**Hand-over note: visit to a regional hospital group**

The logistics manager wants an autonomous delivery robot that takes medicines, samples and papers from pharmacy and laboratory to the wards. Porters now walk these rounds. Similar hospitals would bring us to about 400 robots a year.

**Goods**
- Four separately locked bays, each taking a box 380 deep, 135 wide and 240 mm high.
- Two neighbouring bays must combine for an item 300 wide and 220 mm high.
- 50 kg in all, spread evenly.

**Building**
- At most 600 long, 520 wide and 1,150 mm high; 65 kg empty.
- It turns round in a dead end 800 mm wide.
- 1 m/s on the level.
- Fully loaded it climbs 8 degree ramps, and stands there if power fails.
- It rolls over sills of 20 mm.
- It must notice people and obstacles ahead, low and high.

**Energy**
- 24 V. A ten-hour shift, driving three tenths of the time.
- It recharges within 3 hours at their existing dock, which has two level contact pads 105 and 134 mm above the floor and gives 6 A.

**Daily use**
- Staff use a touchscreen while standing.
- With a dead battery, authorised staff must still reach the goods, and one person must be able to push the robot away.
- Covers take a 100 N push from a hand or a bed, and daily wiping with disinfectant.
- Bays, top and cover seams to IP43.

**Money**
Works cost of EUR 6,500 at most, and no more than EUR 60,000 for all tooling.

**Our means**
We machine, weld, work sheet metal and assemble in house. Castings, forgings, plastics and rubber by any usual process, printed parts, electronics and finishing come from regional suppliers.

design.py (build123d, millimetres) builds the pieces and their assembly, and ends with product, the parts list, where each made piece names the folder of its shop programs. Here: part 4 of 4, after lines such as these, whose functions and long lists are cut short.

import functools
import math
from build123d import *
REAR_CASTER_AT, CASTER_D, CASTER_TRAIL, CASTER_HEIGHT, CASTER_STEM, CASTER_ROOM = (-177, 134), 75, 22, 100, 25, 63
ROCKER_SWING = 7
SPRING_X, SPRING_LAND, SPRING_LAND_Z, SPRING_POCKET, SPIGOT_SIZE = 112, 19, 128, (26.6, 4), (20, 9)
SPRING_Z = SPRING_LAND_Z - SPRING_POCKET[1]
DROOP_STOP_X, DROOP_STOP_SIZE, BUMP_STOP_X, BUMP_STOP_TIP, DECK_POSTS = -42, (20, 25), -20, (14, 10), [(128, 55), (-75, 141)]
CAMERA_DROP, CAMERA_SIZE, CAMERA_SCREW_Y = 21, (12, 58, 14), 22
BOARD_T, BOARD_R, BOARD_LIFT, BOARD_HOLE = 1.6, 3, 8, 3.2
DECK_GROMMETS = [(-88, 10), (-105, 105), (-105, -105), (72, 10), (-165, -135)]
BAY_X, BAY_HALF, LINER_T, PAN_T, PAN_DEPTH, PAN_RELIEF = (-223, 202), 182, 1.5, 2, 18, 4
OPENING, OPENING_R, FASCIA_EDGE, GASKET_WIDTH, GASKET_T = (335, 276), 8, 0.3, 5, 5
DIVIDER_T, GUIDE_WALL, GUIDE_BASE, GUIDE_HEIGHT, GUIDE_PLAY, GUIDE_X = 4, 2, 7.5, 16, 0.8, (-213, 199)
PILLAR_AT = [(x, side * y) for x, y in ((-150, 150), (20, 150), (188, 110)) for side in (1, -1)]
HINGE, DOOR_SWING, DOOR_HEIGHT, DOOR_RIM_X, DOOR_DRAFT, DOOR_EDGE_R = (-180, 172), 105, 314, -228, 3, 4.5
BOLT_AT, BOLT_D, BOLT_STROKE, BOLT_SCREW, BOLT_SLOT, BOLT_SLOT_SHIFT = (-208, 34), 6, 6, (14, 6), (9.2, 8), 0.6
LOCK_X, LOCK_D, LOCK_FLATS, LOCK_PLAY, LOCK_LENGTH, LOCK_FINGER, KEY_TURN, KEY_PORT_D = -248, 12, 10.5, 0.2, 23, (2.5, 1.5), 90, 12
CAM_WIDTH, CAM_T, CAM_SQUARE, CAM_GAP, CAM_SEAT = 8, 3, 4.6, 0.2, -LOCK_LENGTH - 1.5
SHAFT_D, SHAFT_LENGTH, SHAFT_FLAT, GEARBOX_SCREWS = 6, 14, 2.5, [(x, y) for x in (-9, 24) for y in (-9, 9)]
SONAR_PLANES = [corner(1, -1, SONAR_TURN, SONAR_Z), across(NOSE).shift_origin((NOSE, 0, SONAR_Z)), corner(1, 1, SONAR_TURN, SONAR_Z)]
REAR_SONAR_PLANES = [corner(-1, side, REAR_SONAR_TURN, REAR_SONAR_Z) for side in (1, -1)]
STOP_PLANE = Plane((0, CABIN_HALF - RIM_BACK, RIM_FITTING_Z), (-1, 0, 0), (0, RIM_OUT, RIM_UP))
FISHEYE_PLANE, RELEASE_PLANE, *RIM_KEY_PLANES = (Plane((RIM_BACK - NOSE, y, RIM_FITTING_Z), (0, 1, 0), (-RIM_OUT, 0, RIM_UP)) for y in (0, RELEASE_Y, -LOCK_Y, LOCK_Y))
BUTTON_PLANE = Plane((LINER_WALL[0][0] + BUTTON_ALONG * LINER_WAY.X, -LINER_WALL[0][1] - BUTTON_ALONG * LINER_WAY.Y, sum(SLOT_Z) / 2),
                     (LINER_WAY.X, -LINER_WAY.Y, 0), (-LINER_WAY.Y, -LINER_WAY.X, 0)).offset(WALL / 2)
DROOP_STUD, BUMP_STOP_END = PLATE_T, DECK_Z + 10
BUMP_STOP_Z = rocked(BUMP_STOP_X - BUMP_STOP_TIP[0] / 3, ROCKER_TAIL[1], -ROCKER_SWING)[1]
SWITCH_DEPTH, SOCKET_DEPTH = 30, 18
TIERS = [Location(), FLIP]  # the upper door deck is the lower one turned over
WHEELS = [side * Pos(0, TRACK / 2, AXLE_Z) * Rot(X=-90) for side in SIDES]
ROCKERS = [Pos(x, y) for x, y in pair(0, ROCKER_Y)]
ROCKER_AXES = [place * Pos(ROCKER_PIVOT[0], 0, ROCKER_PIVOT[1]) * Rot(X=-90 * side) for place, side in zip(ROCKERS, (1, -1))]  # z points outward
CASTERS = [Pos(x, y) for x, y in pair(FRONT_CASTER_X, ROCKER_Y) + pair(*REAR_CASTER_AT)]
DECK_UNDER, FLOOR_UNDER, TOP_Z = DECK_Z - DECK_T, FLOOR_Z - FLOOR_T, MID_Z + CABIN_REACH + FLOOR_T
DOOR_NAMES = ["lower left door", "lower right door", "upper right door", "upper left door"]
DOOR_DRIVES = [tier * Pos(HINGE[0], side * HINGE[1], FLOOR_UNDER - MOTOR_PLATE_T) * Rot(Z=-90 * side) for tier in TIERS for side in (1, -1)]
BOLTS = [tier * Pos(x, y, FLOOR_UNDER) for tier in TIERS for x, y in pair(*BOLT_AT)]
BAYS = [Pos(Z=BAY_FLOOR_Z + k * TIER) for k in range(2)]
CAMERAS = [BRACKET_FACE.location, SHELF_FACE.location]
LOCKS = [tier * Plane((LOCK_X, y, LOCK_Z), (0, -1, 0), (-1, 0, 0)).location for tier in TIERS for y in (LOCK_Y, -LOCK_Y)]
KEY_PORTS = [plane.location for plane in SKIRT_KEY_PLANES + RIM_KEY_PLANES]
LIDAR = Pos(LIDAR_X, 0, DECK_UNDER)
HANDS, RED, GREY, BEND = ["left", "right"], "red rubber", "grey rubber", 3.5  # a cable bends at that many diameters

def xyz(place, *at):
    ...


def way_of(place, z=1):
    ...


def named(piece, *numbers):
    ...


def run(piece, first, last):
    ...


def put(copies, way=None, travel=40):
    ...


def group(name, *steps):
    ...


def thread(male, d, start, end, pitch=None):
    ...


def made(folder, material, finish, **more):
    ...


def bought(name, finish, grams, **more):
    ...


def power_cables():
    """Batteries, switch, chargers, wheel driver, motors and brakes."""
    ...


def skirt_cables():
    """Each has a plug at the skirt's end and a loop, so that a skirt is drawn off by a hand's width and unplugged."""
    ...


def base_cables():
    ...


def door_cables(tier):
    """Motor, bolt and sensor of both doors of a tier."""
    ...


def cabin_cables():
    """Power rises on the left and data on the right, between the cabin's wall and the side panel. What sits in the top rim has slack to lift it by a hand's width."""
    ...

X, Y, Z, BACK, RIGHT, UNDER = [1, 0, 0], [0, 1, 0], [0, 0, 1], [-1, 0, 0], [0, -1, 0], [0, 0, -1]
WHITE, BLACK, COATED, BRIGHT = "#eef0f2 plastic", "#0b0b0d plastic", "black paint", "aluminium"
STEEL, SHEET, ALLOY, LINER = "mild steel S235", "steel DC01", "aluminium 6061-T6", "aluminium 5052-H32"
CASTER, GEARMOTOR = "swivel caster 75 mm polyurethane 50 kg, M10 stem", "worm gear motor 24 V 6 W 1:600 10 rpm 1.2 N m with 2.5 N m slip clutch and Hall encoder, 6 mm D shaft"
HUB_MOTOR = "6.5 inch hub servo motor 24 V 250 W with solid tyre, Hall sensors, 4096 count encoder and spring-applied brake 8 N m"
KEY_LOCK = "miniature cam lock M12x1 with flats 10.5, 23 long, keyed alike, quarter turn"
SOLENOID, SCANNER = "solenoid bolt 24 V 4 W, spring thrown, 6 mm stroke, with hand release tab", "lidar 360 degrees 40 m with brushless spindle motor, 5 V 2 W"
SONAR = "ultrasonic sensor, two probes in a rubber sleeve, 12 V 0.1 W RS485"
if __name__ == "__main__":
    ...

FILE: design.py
    CORNER_NAMES = ["front left", "front right", "rear left", "rear right"]
    FRAMES = ["Door frame A-1", "Door frame B-1", "Door frame A-2", "Door frame B-2"]
    OUT, DOWNWARD = [Y, RIGHT], [UNDER, Z]
    SCREWS = {"Mount screw": "ISO7380 M6x12", "Post screw": "ISO7380 M6x16", "Foot screw": "ISO7380 M6x20", "Cap screw": "ISO4762 M5x20", "Stand screw": "ISO7380 M5x10",
              "Cover screw": "ISO7380 M4x8", "Spigot screw": "ISO7380 M4x12", "Spacer screw": "ISO7380 M6x16", "Cabin screw": "ISO7380 M6x16", "Lidar screw": "ISO7380 M3x8",
              "Bracket screw": "ISO7380 M3x5", "Camera screw": "ISO7380 M3x6", "Case screw": "ISO7380 M4x6", "Unit screw": "ISO7380 M3x6", "Board screw": "ISO7380 M3x6",
              "Liner screw": "ISO7380 M4x8", "Upright screw": "ISO7380 M5x8", "Bearer screw": "ISO7380 M5x12", "Pivot screw": "ISO7380 M4x10", "Gearmotor screw": "ISO10642 M3x8",
              "Set screw": "ISO4026 M4x4", "Plate screw": "ISO7380 M3x6", "Pillar screw": "ISO7380 M3x10", "Lug screw": "ISO7380 M4x6", "Holder screw": "ISO10642 M3x6",
              "Solenoid screw": "ISO7380 M3x5", "Panel screw": "ISO7380 M4x10", "Rim screw": "ISO10642 M3x10", "Skirt screw": "ISO7380 M4x16", "Contact screw": "ISO7380 M4x8",
              "Stud screw": "ISO7380 M4x20", "Cam screw": "ISO7380 M3x6", "Lock screw": "ISO7380 M3x5", "Pin screw": "ISO4026 M5x10",
              "Caster nut": "ISO7040 M10", "Lock nut": "ISO4032 M8", "Clinch nut": "CLINCH M5", "Insert": "INSERT M4x8", "Dowel": "ISO2338 4x12", "Column dowel": "ISO2338 4x12"}
    RIB_INSERTS, UPRIGHT_NUTS = [(1, 3), (8, 10), (7, 9), (2, 4)], [(1, 6), (3, 8), (2, 5), (4, 7)]
    BLOCK_INSERTS = dict(zip(run("Panel block", 1, 6) + run("Front skirt block", 1, 2) + run("Rear skirt block", 1, 2), (5, 6, 11, 12, 15, 18, 13, 14, 16, 17)))

    def caster_steps(n):
        return [put([f"Caster head-{n}", f"Caster fork-{n}", f"Caster wheel-{n}"], UNDER, 100), put(f"Caster nut-{n}", Z, 120)]

    def rocker_steps(n):
        """One rocker with its column, hub motor and front caster."""
        outward, inward, both = OUT[n - 1], OUT[2 - n], (2 * n - 1, 2 * n)
        return [
            group(f"column {n}", put(f"Rocker column-{n}"), put(f"Rocker bush-{both[0]}", outward, 20), put(f"Rocker bush-{both[1]}", inward, 20), put(named("Column dowel", *both), UNDER, 15)),
            group(f"rocker {n}", put(f"Rocker-{n}"), put(f"@column {n}", Z, 130), put(f"Rocker pin-{n}", inward, 60), put(named("Pin screw", *both), Z, 70),
                  put([f"{part}-{n}" for part in ("Stator", "Brake", "Rotor", "Tyre")], UNDER, 130), put(f"Axle cap-{n}", UNDER, 80), put(run("Cap screw", 4 * n - 3, 4 * n), UNDER, 80),
                  *caster_steps(n)),
            put(f"@rocker {n}", Z, 220)]

    def door_deck(k, deck, *more):
        """A deck with the bushes and sensors of its two doors, and their board."""
        away, inside, pair_of = DOWNWARD[k], DOWNWARD[1 - k], (2 * k + 1, 2 * k + 2)
        return group(deck.lower(), put(f"{deck}-1"), put(named("Hub bush", *pair_of), inside), put(named("Door sensor", *pair_of), away), put(run("Standoff", 4 * k + 1, 4 * k + 4), away),
                     put(f"Door board-{k + 1}", away), put(run("Board screw", 4 * k + 1, 4 * k + 4), away), put(named("Riser grommet", *pair_of), away),
                     put(f"@key locks {k + 1}", away), put(named("Lock screw", *pair_of), away), put(f"Sill seal-{k + 1}", inside), *more)

    def door_drive(n):
        """Circlip, gearmotor and bolt of a door that hangs in its deck."""
        away = DOWNWARD[n > 2]
        return [put(f"Circlip-{n}", away, 15), put(f"@door drive {n}", away), put(run("Plate screw", 3 * n - 2, 3 * n), away), put(f"Set screw-{n}", Y if n in (1, 4) else RIGHT),
                put([f"Solenoid-{n}", f"Bolt-{n}"], away), put(run("Solenoid screw", 2 * n - 1, 2 * n), away)]

    def key_locks(k):
        both = (2 * k - 1, 2 * k)
        return group(f"key locks {k}", put(f"Lock bracket-{k}"), *[put([f"Key lock-{n}", f"Key plug-{n}"], BACK) for n in both],
                     *[put(named(piece, *both), X) for piece in ("Key nut", "Key cam", "Cam screw")])

    def with_inserts(block, inserts, way):
        return group(block.lower(), put(block), put(named("Insert", *inserts), way, 20))

    product = {
        "name": "Hospital delivery robot",
        "yearly": 400,
        "pieces": {
            "Base plate": made("base_plate", STEEL, COATED),
            "Caster mount": made("caster_mount", STEEL, COATED),
            "Post": made("post", ALLOY, BRIGHT),
            "Deck post": made("deck_post", ALLOY, BRIGHT),
            "Spring": made("spring", "spring steel", "blackened steel"),
            "Rocker": made("rocker", ALLOY, BRIGHT),
            "Rocker column": made("rocker_column", ALLOY, BRIGHT),
            "Rocker pin": made("rocker_pin", "stainless steel 303", "stainless steel"),
            "Axle cap": made("axle_cap", ALLOY, BRIGHT),
            "Battery cover": made("battery_cover", SHEET, COATED),
            "Contact stand": made("contact_stand", STEEL, COATED),
            "Switch stand": made("switch_stand", STEEL, COATED),
            "Lidar deck": made("lidar_deck", ALLOY, BRIGHT),
            "Spacer": made("spacer", ALLOY, BRIGHT),
            "Camera bracket": made("camera_bracket", SHEET, COATED),
            "Power board": made("power_board", "FR4", "green plastic"),
            "Door board": made("door_board", "FR4", "green plastic"),
            "Slot floor": made("slot_floor", "ABS", BLACK),
            "Slot wall": made("slot_wall", "ABS", BLACK),
            "Slot ceiling": made("slot_ceiling", "ABS", BLACK),
            "Floor deck": made("floor_deck", ALLOY, BRIGHT),
            "Left bearer": made("left_bearer", STEEL, COATED),
            "Right bearer": made("right_bearer", STEEL, COATED),
            "Top deck": made("top_deck", ALLOY, BRIGHT),
            "Pillar": made("pillar", ALLOY, BRIGHT),
            "Cabin wall": made("cabin_wall", LINER, "light grey paint"),
            "Pan": made("pan", LINER, "light grey paint"),
            "Roof": made("roof", LINER, "light grey paint"),
            "Bay ceiling": made("bay_ceiling", LINER, "light grey paint"),
            "Camera shelf": made("camera_shelf", LINER, "light grey paint"),
            "Fascia": made("fascia", LINER, "light grey paint"),
            "Upright": made("upright", LINER, "light grey paint"),
            "Gasket": made("gasket", "foam", "dark grey rubber"),
            "Floor guide": made("floor_guide", "PVC", "grey plastic"),  # turned over, it guides the divider's top edge too
            "Wall guide": made("wall_guide", "PVC", "grey plastic"),
            "Divider": made("divider", "ABS", WHITE),
            "Divider nose": made("divider_nose", "PVC", "grey plastic"),
            "Door skin": made("door_skin", "ABS", WHITE),
            "Door frame A": made("door_frame_a", LINER, BRIGHT),
            "Door frame B": made("door_frame_b", LINER, BRIGHT),
            "Door stiffener": made("door_stiffener", "ABS", WHITE),
            "Door hub": made("door_hub", "stainless steel 303", "stainless steel"),
            "Motor plate": made("motor_plate", ALLOY, BRIGHT),
            "Lock bracket": made("lock_bracket", SHEET, "zinc steel"),
            "Pivot block": made("pivot_block", ALLOY, BRIGHT),
            "Pivot pin": made("pivot_pin", "stainless steel 303", "stainless steel"),
            "Side panel": made("side_panel", "ABS", WHITE),
            "Front panel": made("front_panel", "ABS", WHITE),
            "Front rail": made("front_rail", "ABS", WHITE),
            "Front stiffener": made("front_stiffener", "ABS", WHITE),
            "Top rim": made("top_rim", "ABS", WHITE),
            "Top tape": made("top_tape", "foam", "black rubber"),
            "Top glass": made("top_glass", "acrylic", BLACK),
            "Front skirt": made("front_skirt", "ABS", WHITE),
            "Rear skirt": made("rear_skirt", "ABS", WHITE),
            "Panel rib": made("panel_rib", "ABS", WHITE),
            "Panel block": made("panel_block", "ABS", WHITE),
            "Front skirt block": made("front_skirt_block", "ABS", WHITE),
            "Rear skirt block": made("rear_skirt_block", "ABS", WHITE),
            "Skirt catch": made("skirt_catch", "ABS", WHITE),
            "Sill seal": made("sill_seal", "rubber EPDM", "light grey rubber"),
            "Seam strip": made("seam_strip", "ABS", WHITE),
            "Corner lens": made("corner_lens", "PA12", "#b9c2c8 plastic"),
            "Camera window": made("camera_window", "acrylic", BLACK),  # black, but clear to infrared
            "Contact holder": made("contact_holder", "ABS V0", BLACK),
            "Charging contact": made("charging_contact", "brass C360", "nickel"),
            **{name: {"bought": code} for name, code in SCREWS.items()},
            "Caster head": bought(CASTER, "zinc steel", 110, threads=[thread(True, 10, (0, 0, CASTER_HEIGHT), (0, 0, CASTER_HEIGHT + CASTER_STEM), 1.5)]),
            "Caster fork": bought(CASTER, "zinc steel", 150),
            "Caster wheel": bought(CASTER, "dark grey rubber", 120),
            "Rocker bush": bought("flanged plain bush 16x18x12, bore E10 once pressed in", "grey plastic", 1.2, material="acetal (POM)"),
            "Spring spigot": bought("nylon spacer 20x4.3x9", "white plastic", 3, material="PA6"),
            "Droop stop": bought("rubber buffer 20x25 with M6x8 stud", "black rubber", 16, threads=[thread(True, 6, (0, 0, 0), (0, 0, -DROOP_STUD))]),
            "Bump stop": bought("rubber-tipped stop screw M8", "zinc steel", 38, threads=[thread(True, 8, (0, 0, BUMP_STOP_Z + BUMP_STOP_TIP[1]), (0, 0, BUMP_STOP_END))]),
            "Stator": bought(HUB_MOTOR, "steel", 1500),
            "Brake": bought(HUB_MOTOR, "blackened steel", 550),
            "Rotor": bought(HUB_MOTOR, "black paint", 1250),
            "Tyre": bought(HUB_MOTOR, "black rubber", 300, material="rubber NR"),
            "Battery": bought("lithium battery pack 24 V 17 Ah IP66 with protection board, gauge and thermistor", "blue plastic", 3000),
            "Battery pad": bought("self-adhesive sponge strip 20x5, cut to 150", "black rubber", 2, material="foam"),
            "Standby battery": bought("NiMH battery pack 24 V 0.8 Ah, low self-discharge, with thermal fuse, in a flanged case", "green plastic", 300),
            "Deck grommet": bought("rubber grommet 24x19 for 4 mm", "black rubber", 2, material="rubber EPDM"),
            "Top grommet": bought("rubber grommet 24x19 for 3 mm", "black rubber", 2, material="rubber EPDM"),
            "Riser grommet": bought("slit rubber grommet 14x10 for 3 mm", "black rubber", 0.6, material="rubber EPDM"),
            "Lidar base": bought(SCANNER, "black plastic", 110),
            "Lidar head": bought(SCANNER, "black plastic", 50),
            "Depth camera": bought("depth camera 72x50.5 degrees 0.4-2 m USB 5 V 2 W", "black plastic", 30,
                                   threads=[thread(False, 3, (0, y, 0), (0, y, 6)) for y in (CAMERA_SCREW_Y, -CAMERA_SCREW_Y)]),
            "Wheel driver": bought("two-channel hub servo driver 24 V, 15 A and 30 A peak a channel, CAN and stop input", "dark grey paint", 430),
            "Navigation computer": bought("fanless computer, four cores 1.5 GHz 4 GB, 12 V 10 W", "aluminium", 420),
            "Display computer": bought("fanless computer, four cores 2 GHz 2 GB, WLAN and 4G, 12 V 8 W, with amplifier on its own feed", "aluminium", 260),
            "Inertial unit": bought("inertial measurement unit USB 5 V 0.2 W", "red plastic", 20),
            "Standoff": bought("hex standoff M3x8 male-female", "brass", 2, threads=[thread(True, 3, (0, 0, 0), (0, 0, -5)), thread(False, 3, (0, 0, BOARD_LIFT), (0, 0, 2))]),
            "Roof plug": bought("rubber blanking grommet 10 mm for 2 mm", "grey rubber", 0.4, material="rubber EPDM"),
            "Key cap": bought("rubber blanking grommet 12 mm for 3 mm", "light grey rubber", 0.7, material="rubber EPDM"),
            "Edge seal": bought("self-adhesive lip seal 12x3, cut to 276", "black rubber", 4, material="rubber EPDM"),
            "Seam seal": bought("self-adhesive sponge strip 3x3, cut to 1290", "light grey rubber", 3, material="foam"),
            "Jamb seal": bought("self-adhesive sponge strip 3x3, cut to 632", "light grey rubber", 1.5, material="foam"),
            "Bolt wiper": bought("rod wiper 6x12x8", "black rubber", 0.6, material="rubber NBR"),
            "Door stop": bought("self-adhesive hard polyurethane stop 8x3.5", "grey plastic", 0.2),
            "Door pull": bought("flush pull 36x86", "light grey plastic", 9),
            "Catch stud": bought("flanged spacer bush 4.3x8x17", "brass", 6),
            "Lamp plug": bought("two-pole in-line plug and socket on an adhesive base", "black plastic", 2),
            "Cable lug": bought("insulated ring terminal M4 for 1.5 mm2", "nickel", 0.7),
            "Power button": bought("push button switch 16 mm 24 V 2 A", "stainless steel", 18, threads=[thread(True, 16, (0, 0, 0), (0, 0, -SWITCH_DEPTH), 1)]),
            "Release button": bought("push button switch 16 mm 24 V 2 A", "stainless steel", 18, threads=[thread(True, 16, (0, 0, 0), (0, 0, -SWITCH_DEPTH), 1)]),
            "Charging socket": bought("two-pole panel socket 16 mm 15 A with rubber cap", "black plastic", 14, threads=[thread(True, 16, (0, 0, 0), (0, 0, -SOCKET_DEPTH), 1)]),
            "Stop button": bought("emergency stop switch 16 mm, latching, two NC contacts 24 V 2 A", "red plastic", 25, threads=[thread(True, 16, (0, 0, 0), (0, 0, -SWITCH_DEPTH), 1)]),
            "Button seal": bought("sealing washer 21x16x2", "black rubber", 0.2, material="rubber EPDM"),
            "Main switch": bought("latching main switch 22 mm 24 V 30 A", "stainless steel", 40, threads=[thread(True, 22, (0, 0, 0), (0, 0, -SWITCH_DEPTH), 1)]),
            "Button nut": bought("panel nut M16x1", "nickel", 3, threads=[thread(False, 16, (0, 0, 0), (0, 0, 3), 1)]),
            "Switch nut": bought("panel nut M22x1", "nickel", 4, threads=[thread(False, 22, (0, 0, 0), (0, 0, 3), 1)]),
            "Door bush": bought("flanged plain bush 6x8x5, bore E10 once pressed in", "grey plastic", 0.2, material="acetal (POM)"),
            "Hub bush": bought("flanged plain bush 10x12x4, bore E10 once pressed in", "grey plastic", 0.3, material="acetal (POM)"),
            "Circlip": bought("circlip DIN 471 10x1", "blackened steel", 0.3, flexible=True),
            "Key lock": bought(KEY_LOCK, "chrome", 14, threads=[thread(True, LOCK_D, (0, 0, 0), (0, 0, -LOCK_LENGTH), 1)]),

            "Key plug": bought(KEY_LOCK, "chrome", 8, threads=[thread(False, 3, (0, 0, CAM_SEAT - CAM_T + 0.2), (0, 0, CAM_SEAT + 6))]),
            "Key cam": bought("round-nosed cam 8x14x3 for a cam lock", "zinc steel", 2),
            "Key nut": bought("panel nut M12x1", "nickel", 1.3, threads=[thread(False, LOCK_D, (0, 0, 0), (0, 0, 3), 1)]),
            "Gearmotor": bought(GEARMOTOR, "zinc steel", 170, threads=[thread(False, 3, (x, y, 0), (x, y, -6)) for x, y in GEARBOX_SCREWS]),
            "Gearmotor shaft": bought(GEARMOTOR, "steel", 8),
            "Solenoid": bought(SOLENOID, "zinc steel", 45),
            "Bolt": bought(SOLENOID, "steel", 12),
            "Door sensor": bought("inductive proximity sensor M8x1, 3 mm on all metals, 24 V 10 mA, NPN open collector, normally open, with lock nut", "nickel", 9, threads=[thread(True, 8, (0, 0, 0), (0, 0, 11), 1)]),
            "Speaker": bought("speaker 50 mm 8 ohm 15 W", "black plastic", 90),
            "Touchscreen": bought("touchscreen 10.1 inch 1280x800 with cover glass, 12 V 4 W", "#101216 plastic", 480),
            "Fisheye camera": bought("colour camera 215 degrees 1280x720 USB 5 V 1 W", "black plastic", 12),
            "Aerial": bought("self-adhesive film antenna, WLAN and 4G", "black plastic", 2),
            "Corner lamp": bought("LED strip 12 V 1 W", "white plastic", 4),
            "Tail light": bought("LED light bar 12 V 2 W with diffuser", "#b9c2c8 plastic", 25),
            "Front sonar": bought(SONAR, "#2a2c30 plastic", 17),
            "Sonar sleeve": bought(SONAR, "grey rubber", 3, material="rubber EPDM"),
            "Rear sonar": bought("ultrasonic sensor 14 mm, flanged, 12 V 0.1 W RS485", "#d8d8d2 plastic", 6),
        },
        "bodies": {
            "body": ["Base plate-1"],
            **{f"{hand} rocker": [f"{piece}-{n}" for piece in ("Rocker", "Rocker pin", "Axle cap", "Stator", "Brake", "Caster head", "Caster nut")]
               + run("Pin screw", 2 * n - 1, 2 * n) + run("Cap screw", 4 * n - 3, 4 * n) for n, hand in enumerate(HANDS, 1)},
            **{f"{hand} wheel": [f"Rotor-{n}", f"Tyre-{n}"] for n, hand in enumerate(HANDS, 1)},
            **{f"{name} fork": [f"Caster fork-{n}"] for n, name in enumerate(CORNER_NAMES, 1)},
            **{f"{name} caster": [f"Caster wheel-{n}"] for n, name in enumerate(CORNER_NAMES, 1)},
            **{name: [FRAMES[n - 1], *[f"{piece}-{n}" for piece in ("Door skin", "Door pull", "Edge seal", "Door bush", "Door hub", "Circlip", "Set screw", "Gearmotor shaft")],
                      *run("Door stiffener", 2 * n - 1, 2 * n)] for n, name in enumerate(DOOR_NAMES, 1)},
            **{f"{name} bolt": [f"Bolt-{n}"] for n, name in enumerate(DOOR_NAMES, 1)},
            **{f"{name} key": [f"{piece}-{n}" for piece in ("Key plug", "Key cam", "Cam screw")] for n, name in enumerate(DOOR_NAMES, 1)},
            "lidar head": ["Lidar head-1"],
            "lower divider": ["Divider-1", "Divider nose-1"],
            "upper divider": ["Divider-2", "Divider nose-2"],
        },
        "joins": [
            *[[f"{a}-{n}", f"{b}-{n}", how] for n in (1, 2) for a, b, how in (
                ("Pivot pin", "Pivot block", "press"), ("Floor guide", "Pan", "glue"), ("Divider nose", "Divider", "glue"), ("Corner lamp", "Corner lens", "glue"),
                ("Jamb seal", "Cabin wall", "glue"))],
            *[[copy, "Battery cover-1", "glue"] for copy in run("Battery pad", 1, 2)],
            *[[f"Dowel-{n}", f"Spacer-{(n + 1) // 2}", "press"] for n in range(1, 9)], *[[copy, "Lidar deck-1", "glue"] for copy in run("Lamp plug", 1, 2)],
            *[[f"{piece}-{n}", f"Rocker column-{(n + 1) // 2}", "press"] for piece in ("Rocker bush", "Column dowel") for n in range(1, 5)],
            # grommets, plugs and sleeves catch behind their sheet with a groove or barb
            *[[copy, "Roof-1", "press"] for copy in run("Roof plug", 1, len(PILLAR_AT))], *[[copy, "Front skirt-1", "press"] for copy in run("Sonar sleeve", 1, 3)],
            *[[f"Key cap-{n}", "Rear skirt-1" if n < 3 else "Top rim-1", "press"] for n in range(1, 5)],
            *[[copy, "Lidar deck-1", "press"] for copy in run("Deck grommet", 1, len(DECK_GROMMETS))], ["Top grommet-1", "Top deck-1", "press"],
            *[[f"{piece}-{n}", "Floor deck-1" if n < 3 else "Top deck-1", "press"] for piece in ("Riser grommet", "Hub bush") for n in range(1, 5)],
            *[[copy, "Floor deck-1", "press"] for copy in run("Bolt wiper", 1, 2)], ["Sill seal-1", "Floor deck-1", "glue"], ["Sill seal-2", "Top deck-1", "glue"],
            ["Slot wall-1", "Slot floor-1", "glue"], ["Slot ceiling-1", "Slot wall-1", "glue"],
            *[[copy, other, "weld"] for copy in ("Pan-1", "Bay ceiling-1", "Pan-2", "Roof-1") for other in ("Cabin wall-1", "Cabin wall-2", "Fascia-1")],
            *[["Camera shelf-1", wall, "weld"] for wall in run("Cabin wall", 1, 2)],
            *[[f"Upright-{n}", f"Cabin wall-{(n + 1) // 2}", "weld"] for n in range(1, 5)],
            *[[f"Clinch nut-{n}", f"Upright-{u}", "press"] for u, nuts in enumerate(UPRIGHT_NUTS, 1) for n in nuts],
            *[[copy, "Fascia-1", "glue"] for copy in run("Gasket", 1, 2) + run("Door stop", 1, 4)], *[[copy, wall, "glue"] for copy in run("Wall guide", 1, 2) for wall in run("Cabin wall", 1, 2)],
            ["Floor guide-3", "Roof-1", "glue"], ["Floor guide-4", "Bay ceiling-1", "glue"],
            # plastic is bonded to metal with an elastic glue
            *[[f"Door stiffener-{n}", other, "glue"] for n in range(1, 9) for other in (f"Door skin-{(n + 1) // 2}", FRAMES[(n - 1) // 2])],
            *[[f"{piece}-{n}", frame, how] for n, frame in enumerate(FRAMES, 1) for piece, how in (("Door bush", "press"), ("Door hub", "press"), ("Edge seal", "glue"))],
            *[[f"{a}-{n}", f"{b}-{n}", how] for n in range(1, 5) for a, b, how in (("Circlip", "Door hub", "snap"), ("Door pull", "Door skin", "glue"))],
            *[[f"Panel rib-{n}", f"Side panel-{(n + 1) // 2}", "glue"] for n in range(1, 5)],
            # the knurled inserts are melted in
            *[[f"Insert-{i}", f"Panel rib-{n}", "press"] for n, inserts in enumerate(RIB_INSERTS, 1) for i in inserts],
            *[[f"Insert-{i}", block, "press"] for block, i in BLOCK_INSERTS.items()],
            *[[copy, "Front panel-1", "glue"] for copy in run("Panel block", 1, 4) + run("Speaker", 1, 2) + run("Front rail", 1, 2) + run("Front stiffener", 1, 2)],
            *[["Seam seal-1", panel, "glue"] for panel in ["Front panel-1", *run("Side panel", 1, 2)]], ["Seam seal-2", "Top rim-1", "glue"],
            *[[copy, "Top rim-1", "glue"] for copy in ["Top tape-1", "Fisheye camera-1", *run("Aerial", 1, 2)]], ["Top glass-1", "Top tape-1", "glue"], ["Touchscreen-1", "Top tape-1", "glue"],
            *[[copy, "Front skirt-1", "glue"] for copy in ["Panel block-5", "Camera window-1", *run("Skirt catch", 1, 2), *run("Front skirt block", 1, 2), *run("Corner lens", 1, 2)]],
            *[[copy, "Rear skirt-1", "glue"] for copy in ["Panel block-6", "Tail light-1", *run("Rear sonar", 1, 2), *run("Skirt catch", 3, 4), *run("Rear skirt block", 1, 2), *run("Seam strip", 1, 2)]],
        ],
        "joints": [
            *[{"name": f"{hand} suspension", "type": "hinge", "on": "body", "moves": f"{hand} rocker", "at": xyz(place), "axis": Y, "range": [-ROCKER_SWING, ROCKER_SWING]}
              for hand, place in zip(HANDS, ROCKER_AXES)],  # the drive wheel rises as the front caster sinks
            *[{"name": f"{hand} wheel", "type": "hinge", "on": f"{hand} rocker", "moves": f"{hand} wheel", "at": xyz(place), "axis": Y} for hand, place in zip(HANDS, WHEELS)],
            *[{"name": f"{name} swivel", "type": "hinge", "on": body, "moves": f"{name} fork", "at": xyz(place, 0, 0, 89), "axis": Z}
              for name, place, body in zip(CORNER_NAMES, CASTERS, ("left rocker", "right rocker", "body", "body"))],
            *[{"name": f"{name} caster", "type": "hinge", "on": f"{name} fork", "moves": f"{name} caster", "at": xyz(place, -CASTER_TRAIL, 0, CASTER_D / 2), "axis": Y}
              for name, place in zip(CORNER_NAMES, CASTERS)],
            *[{"name": f"{name} bolt", "type": "slide", "on": "body", "moves": f"{name} bolt", "at": xyz(place), "axis": way_of(place, -1), "range": [0, BOLT_STROKE],
               "holds_by": [f"Solenoid-{n}", f"Bolt-{n}"]} for n, (name, place) in enumerate(zip(DOOR_NAMES, BOLTS), 1)],  # the unit's own spring throws it
            *[{"name": name, "type": "hinge", "on": "body", "moves": name, "at": xyz(place), "axis": UNDER if "left" in name else Z, "range": [0, DOOR_SWING],
               "after": {f"{name} bolt": BOLT_STROKE}} for name, place in zip(DOOR_NAMES, DOOR_DRIVES)],
            # with no power, a key goes in through a capped port and turns the cam on to the bolt's tab, and the door is drawn open by its pull against the slip clutch
            *[{"name": f"{name} key", "type": "hinge", "on": "body", "moves": f"{name} key", "at": xyz(place, 0, 0, -LOCK_LENGTH / 2), "axis": way_of(place, -1), "range": [0, KEY_TURN],
               "after": {f"{name} bolt": BOLT_STROKE}, "holds_by": [f"Key lock-{n}", f"Key plug-{n}"]} for n, (name, place) in enumerate(zip(DOOR_NAMES, LOCKS), 1)],
            {"name": "lidar", "type": "hinge", "on": "body", "moves": "lidar head", "at": xyz(LIDAR, 0, 0, 14), "axis": Z},
            *[{"name": f"{tier} divider", "type": "slide", "on": "body", "moves": f"{tier} divider", "at": xyz(place, 0, 0, GUIDE_BASE), "axis": BACK, "range": [0, 400], "comes_out": True,
               "after": {f"{tier} {hand} door{part}": value for part, value in ((" bolt", BOLT_STROKE), ("", DOOR_SWING)) for hand in HANDS}} for tier, place in zip(("lower", "upper"), BAYS)],
        ],
        "stops": [
            *[{"joint": f"{hand} suspension", "at": at, "between": [f"Rocker-{n}", f"{stop}-{n}"]} for n, hand in enumerate(HANDS, 1)
              for at, stop in ((-ROCKER_SWING, "Droop stop"), (ROCKER_SWING, "Bump stop"))],
            *[{"joint": f"{name} bolt", "at": at, "between": [f"Bolt-{n}", f"Solenoid-{n}"]} for n, name in enumerate(DOOR_NAMES, 1) for at in (0, BOLT_STROKE)],
            *[{"joint": name, "at": 0, "between": [FRAMES[n - 1], f"Door stop-{n}"]} for n, name in enumerate(DOOR_NAMES, 1)],
            *[{"joint": f"{name} key", "at": at, "between": [f"Key plug-{n}", f"Key lock-{n}"]} for n, name in enumerate(DOOR_NAMES, 1) for at in (0, KEY_TURN)],
            *[{"joint": f"{tier} divider", "at": 0, "between": [f"Divider-{n}", f"Wall guide-{n}"]} for n, tier in enumerate(("lower", "upper"), 1)],
        ],
        "springs": [{"copy": f"Spring-{n}", "from": ["body", xyz(place, SPRING_X, 0, DECK_UNDER)], "to": [f"{hand} rocker", xyz(place, SPRING_X, 0, SPRING_Z)]}
                    for n, (hand, place) in enumerate(zip(HANDS, ROCKERS), 1)],
        # Its rated slope is 8 degrees, in the dry only: no tread is proven on a wet ramp yet. The rockers put two fifths of the weight on the tyres, empty or loaded. With the full load it climbs with 6.8 N m from each motor
        # and a friction of 0.37, and stands with 5.9 N m on each 8 N m brake and a friction of 0.35.
        # The driver starts and stops at 1.5 m/s2 at most; on a ramp, which the inertial unit finds, it keeps to 0.3 m/s2 and 0.5 m/s. With the full load
        # a caster lifts only from 2.0 m/s2 on the level and 0.6 on the ramp; empty, from 2.4 and 1.0.
        "drives": [
            *[{"joint": f"{hand} wheel", "by": [f"Stator-{n}", f"Rotor-{n}"], "rated": 7, "peak": 15, "speed": 834, "brake": True} for n, hand in enumerate(HANDS, 1)],
            *[{"joint": name, "by": [f"Gearmotor-{n}", f"Gearmotor shaft-{n}"], "rated": 1.2, "peak": 2.5, "speed": 45} for n, name in enumerate(DOOR_NAMES, 1)],
            *[{"joint": f"{name} bolt", "by": [f"Solenoid-{n}", f"Bolt-{n}"], "rated": 3, "peak": 5, "speed": 60} for n, name in enumerate(DOOR_NAMES, 1)],
            {"joint": "lidar", "by": ["Lidar base-1", "Lidar head-1"], "rated": 0.01, "peak": 0.02, "speed": 3600},
        ],
        "rolls": {"along": X, "wheels": [[f"{hand} wheel", f"Tyre-{n}"] for n, hand in enumerate(HANDS, 1)] + [[f"{name} caster", f"Caster wheel-{n}"] for n, name in enumerate(CORNER_NAMES, 1)]},
        "tools": [{"on": f"Pan-{n}", "at": xyz(place, sum(BAY_X) / 2, 0, OPENING[1] / 2), "payload_kg": 25} for n, place in enumerate(BAYS, 1)],
        "carries": [{"on": [f"Pan-{n}"], "newtons": 245} for n in (1, 2)],
        # The 10 hours are a mixed shift: 72 W for the three tenths that it drives, and 13 W while it waits with brakes on, drives off and lidar, cameras
        # and screen asleep. That is 31 W in the mean from 408 Wh; without a pause it drives 5.7 hours at most.
        "spec": {"size": [511, 460, 1021], "grams": 55000, "volts": 24, "run_hours": 10, "ip": 43},  # bays, top and seams are sealed; the base is open below
        # Rails. Battery 24 V, 30 A fuse, main switch -> power board. From there:
        #   drive 24 V 21 A, through the drive relay, after a precharge -> wheel driver -> both hub motors (phases, Hall sensors and encoder in one lead, through the axle)
        #   brakes 24 V 0.8 A, behind the same relay and a switch of the controller -> both brakes
        #   release 24 V 0.8 A: main pack or standby battery, each through a fuse and a diode -> release button -> both brakes. While it is held the robot can be pushed,
        #     for 50 minutes on the standby battery alone, with the main pack flat, its fuse blown or the main switch off
        #   doors 24 V 3 A, behind the same relay -> two door boards -> four gear motors with encoders, four bolts, four sensors
        #   12 V 3 A converter -> navigation computer, whose USB ports feed lidar, inertial unit and lower camera, and five sonars: 1.3 A
        #   12 V 3 A converter -> display computer with screen, whose USB ports feed the other two cameras: 1.3 A
        #   12 V 3 A converter -> amplifier for both speakers, 1.5 A at its loudest, and three lights, 0.3 A
        #   5 V 0.5 A regulator -> controller; it switches the three converters on and off at the power button, and off when the pack runs low
        #   charge 24 V 6 A: contacts or 15 A socket -> two 15 A blocking diodes each -> 10 A fuse -> battery. Both are dead unless a charger feeds them, and both charge
        #     a flat or switched-off robot. The controller measures both, and keeps the drive relay open while a cord is in.
        #     While the pack charges it also switches the three converters off, and at the dock opens the relay, until the pack is full or the power button is pressed.
        # The stop button has two channels, and the controller watches both and the relay's contact. One opens the wheel driver's stop input, which slows the wheels.
        # The other opens the relay's coil circuit; a capacitor holds the relay in for a second. Then wheels and doors are dead, the springs apply the brakes,
        # and the computers stay on. A lost heartbeat, a blown fuse or a flat pack applies the brakes at once.
        # Data: CAN to the wheel driver; RS485 to power board, door boards and sonars; Ethernet to the display computer, which drives speakers and aerials.
        "cables": [*power_cables(), *skirt_cables(), *base_cables(), *cabin_cables(), *door_cables(TIERS[0]), *door_cables(TIERS[1])],
        "order": [
            put("Base plate-1"),
            *[step for n in (1, 2) for step in (
                group(f"rear caster {n}", put(f"Caster mount-{n}"), put(f"Post-{n}", Z), put(f"Post screw-{n}", UNDER, 90), *caster_steps(n + 2)), put(f"@rear caster {n}", Z, 220))],
            put(run("Mount screw", 1, 8), Z, 190), put(run("Droop stop", 1, 2), Z, 190),
            *rocker_steps(1), *rocker_steps(2), put(run("Deck post", 1, 4), Z, 190), put(run("Foot screw", 1, 8), UNDER, 50), put(run("Spring", 1, 2), Z, 100),
            group("battery cover", put("Battery cover-1"), put(run("Battery pad", 1, 2), UNDER, 100)),
            put("Battery-1", Z, 190), put("@battery cover", Z, 190), put(run("Cover screw", 1, 4), Z, 190),
            group("contacts", put("Contact stand-1"), put("Contact holder-1", X), put(run("Holder screw", 1, 4), X), put(run("Charging contact", 1, 2), X), put(run("Contact screw", 1, 4), BACK, 100),
                  put(run("Cable lug", 1, 2), BACK, 100), put(run("Lug screw", 1, 2), BACK, 100)),
            group("switches", put("Switch stand-1"), put(["Main switch-1", "Charging socket-1"], BACK), put(["Switch nut-1", "Button nut-4"], X, 100)),
            put("@contacts", Z, 190), put("@switches", Z, 190), put(run("Stand screw", 1, 8), Z, 190),
            *[group(f"spacer {n}", put(f"Spacer-{n}"), put(f"Dowel-{2 * n - 1}", UNDER, 15), put(f"Dowel-{2 * n}", Z, 15)) for n in range(1, 5)],
            *[group(f"bump stop {n}", put(f"Bump stop-{n}"), put(f"Lock nut-{n}", Z, 30)) for n in (1, 2)],
            group("camera", put("Camera bracket-1"), put("Depth camera-1", way_of(CAMERAS[0])), put(run("Camera screw", 1, 2), way_of(CAMERAS[0], -1))),
            group("lidar deck", put("Lidar deck-1"), put(run("Deck grommet", 1, len(DECK_GROMMETS)), Z), *[put(f"@spacer {n}", Z) for n in range(1, 5)], put(run("Spacer screw", 1, 4), UNDER),
                  put(run("Lamp plug", 1, 2), UNDER), put(["Lidar base-1", "Lidar head-1"], UNDER, 60), put(run("Lidar screw", 1, 4), UNDER), put("@camera", UNDER), put(run("Bracket screw", 1, 2), UNDER),
                  put(run("Spring spigot", 1, 2), UNDER), put(run("Spigot screw", 1, 2), UNDER), put("@bump stop 1", UNDER), put("@bump stop 2", UNDER), put(run("Lock nut", 3, 4), Z),
                  put(["Wheel driver-1", "Navigation computer-1", "Standby battery-1", "Inertial unit-1"], Z, 130), put(run("Case screw", 1, 12) + run("Unit screw", 1, 2), Z, 130),
                  put(run("Standoff", 9, 14), Z, 130), put("Power board-1", Z, 130), put(run("Board screw", 9, 14), Z, 130)),
            put("@lidar deck", Z, 100), put(run("Post screw", 3, 12), Z, 140),
            group("liner", put("Slot floor-1"), put("Slot wall-1", Z), put("Slot ceiling-1", Z), put("Power button-1", way_of(BUTTON_PLANE.location), 80),
                  put("Button nut-1", way_of(BUTTON_PLANE.location, -1))),
            put("@liner", Z, 130), put(run("Liner screw", 1, 3), Z, 130),
            *[group(f"upright {u}", put(f"Upright-{u}"), put(f"Clinch nut-{low}", Z, 15), put(f"Clinch nut-{high}", UNDER, 15)) for u, (low, high) in enumerate(UPRIGHT_NUTS, 1)],
            *[group(f"wall {n}", put(f"Cabin wall-{n}"), put([f"@upright {2 * n - 1}"], OUT[n - 1]), put([f"@upright {2 * n}"], OUT[n - 1])) for n in (1, 2)],
            *[group(f"frame {n}", put(frame), put(f"Door bush-{n}", DOWNWARD[n < 3], 15), put(f"Door hub-{n}", DOWNWARD[n > 2], 15)) for n, frame in enumerate(FRAMES, 1)],
            *[group(name, put(f"Door skin-{n}"), put(f"Door pull-{n}", BACK), put(run("Door stiffener", 2 * n - 1, 2 * n), X), put(f"@frame {n}", X), put(f"Edge seal-{n}", X, 70))
              for n, name in enumerate(DOOR_NAMES, 1)],
            *[group(f"{hand} doors", put(f"Pivot block-{n}"), put(f"@lower {hand} door", UNDER), put(f"Pivot pin-{n}", UNDER), put(f"@upper {hand} door", Z)) for n, hand in enumerate(HANDS, 1)],
            *[group(f"door drive {n}", put(f"Motor plate-{n}"), put([f"Gearmotor-{n}", f"Gearmotor shaft-{n}"], DOWNWARD[n > 2]), put(run("Gearmotor screw", 4 * n - 3, 4 * n), DOWNWARD[n < 3]))
              for n in range(1, 5)],
            *[group(f"divider {n}", put(f"Divider-{n}"), put(f"Divider nose-{n}", BACK)) for n in (1, 2)],
            key_locks(1), key_locks(2),
            door_deck(0, "Floor deck", put(run("Bolt wiper", 1, 2), Z), put(run("Catch stud", 1, 4), UNDER), put(run("Stud screw", 1, 4), UNDER)),
            door_deck(1, "Top deck", put("Top grommet-1", Z), put("Display computer-1", Z), put(run("Unit screw", 3, 6), Z), put(run("Pillar", 1, 6), Z), put(run("Pillar screw", 1, 6), UNDER)),
            *[with_inserts(f"Panel rib-{n}", inserts, UNDER if n in (1, 4) else Z) for n, inserts in enumerate(RIB_INSERTS, 1)],
            *[with_inserts(block, [i], Z if i in (11, 12) else UNDER) for block, i in BLOCK_INSERTS.items()],
            *[group(f"side {n}", put(f"Side panel-{n}"), put(f"@panel rib-{2 * n - 1}", OUT[2 - n], 90), put(f"@panel rib-{2 * n}", OUT[2 - n], 90)) for n in (1, 2)],
            group("front", put("Front panel-1"), *[put(f"@panel block-{n}", BACK) for n in range(1, 5)], put(run("Speaker", 1, 2), BACK), put(run("Front rail", 1, 2), BACK),
                  put(run("Front stiffener", 1, 2), BACK, 60)),
            group("top", put("Top rim-1"), put(run("Aerial", 1, 2), UNDER, 60), *[put(copy, way_of(STOP_PLANE.location), 50) for copy in ("Button seal-1", "Stop button-1")],
                  put("Button nut-2", way_of(STOP_PLANE.location, -1)), put(["Fisheye camera-1", "Release button-1"], way_of(FISHEYE_PLANE.location)),
                  put("Button nut-3", way_of(RELEASE_PLANE.location, -1)), put(run("Key cap", 3, 4), way_of(KEY_PORTS[2])), put("Seam seal-2", UNDER)),
            group("cabin", put("@wall 1"), put(["Pan-1", "Bay ceiling-1", "Pan-2", "Roof-1"], RIGHT, 400), put("@wall 2", RIGHT, 220), put("Fascia-1", BACK), put("Camera shelf-1", X),
                  put(run("Gasket", 1, 2) + run("Door stop", 1, 4), BACK),
                  *[{"put": copies, "path": [[0, 0, lift], [-460, 0, 0]]} for copies, lift in ((run("Roof plug", 1, 6), -20), (run("Floor guide", 1, 2), 20), (run("Floor guide", 3, 4), -20))],
                  put(run("Wall guide", 1, 2), BACK, 460), put("@divider 1", BACK, 460), put("@divider 2", BACK, 460),
                  put("Depth camera-2", way_of(CAMERAS[1])), put(run("Camera screw", 3, 4), way_of(CAMERAS[1], -1)),
                  put("@left doors", BACK, 140), put("@right doors", BACK, 140), put(run("Pivot screw", 1, 2), Y), put(run("Pivot screw", 3, 4), RIGHT),
                  put("@floor deck", UNDER), put(["Left bearer-1", "Right bearer-1"], UNDER), put(run("Bearer screw", 1, 4), UNDER), put("@top deck", Z), put(run("Upright screw", 1, 4), Z),
                  *[step for n in range(1, 5) for step in door_drive(n)],
                  put("Jamb seal-1", Y), put("Jamb seal-2", RIGHT), put("@front", X, 60), put("@side 1", Y, 100), put("@side 2", RIGHT, 100), put(run("Panel screw", 1, 6), UNDER), put(run("Panel screw", 7, 12), Z), put("Seam seal-1", UNDER, 60),
                  put("@top", Z, 60), put(run("Rim screw", 1, 6), Z), put("Top tape-1", Z), put("Top glass-1", Z), put("Touchscreen-1", Z)),
            put("@cabin", Z, 60), put(named("Cabin screw", 1, 3), Y, 50), put(named("Cabin screw", 2, 4), RIGHT, 50),
            group("rear skirt", put("Rear skirt-1"), put("@panel block-6", X, 270), put("@rear skirt block-1", RIGHT), put("@rear skirt block-2", Y), put("Seam strip-1", RIGHT), put("Seam strip-2", Y),
                  put("Tail light-1", X, 270), *[put(f"Rear sonar-{n}", way_of(plane.location)) for n, plane in enumerate(REAR_SONAR_PLANES, 1)],
                  put(run("Skirt catch", 3, 4), X, 270), put(run("Key cap", 1, 2), BACK)),
            *[group(f"light {n}", put(f"Corner lens-{n}"), put(f"Corner lamp-{n}", BACK)) for n in (1, 2)],
            group("front skirt", put("Front skirt-1"), put("@panel block-5", BACK, 270), put("@front skirt block-1", RIGHT), put("@front skirt block-2", Y), put("Camera window-1", X),
                  *[{"put": [f"@light {n}"], "path": [[0, 0, 15], [60, 0, 0]]} for n in (1, 2)],
                  *[put([f"Front sonar-{n}", f"Sonar sleeve-{n}"], way_of(plane.location)) for n, plane in enumerate(SONAR_PLANES, 1)], put(run("Skirt catch", 1, 2), BACK, 270)),
            put("@rear skirt", BACK, 300), put("@front skirt", X, 280), put(run("Skirt screw", 1, 6), UNDER, 50),
        ],
        "show": [
            {"move": {"roll": 500, "lidar": 1080}, "seconds": 1.6},
            {"move": {f"{name} bolt": BOLT_STROKE for name in DOOR_NAMES}, "seconds": 0.2},
            {"move": {name: DOOR_SWING for name in DOOR_NAMES[2:]}, "seconds": 1},
            {"move": {name: DOOR_SWING for name in DOOR_NAMES[:2]}, "seconds": 1},
            {"move": {name: 0 for name in DOOR_NAMES}, "seconds": 1.2},
            {"move": {f"{name} bolt": 0 for name in DOOR_NAMES}, "seconds": 0.2},
            {"move": {"roll": 900, "lidar": 2160}, "seconds": 1.4},
        ],
    }
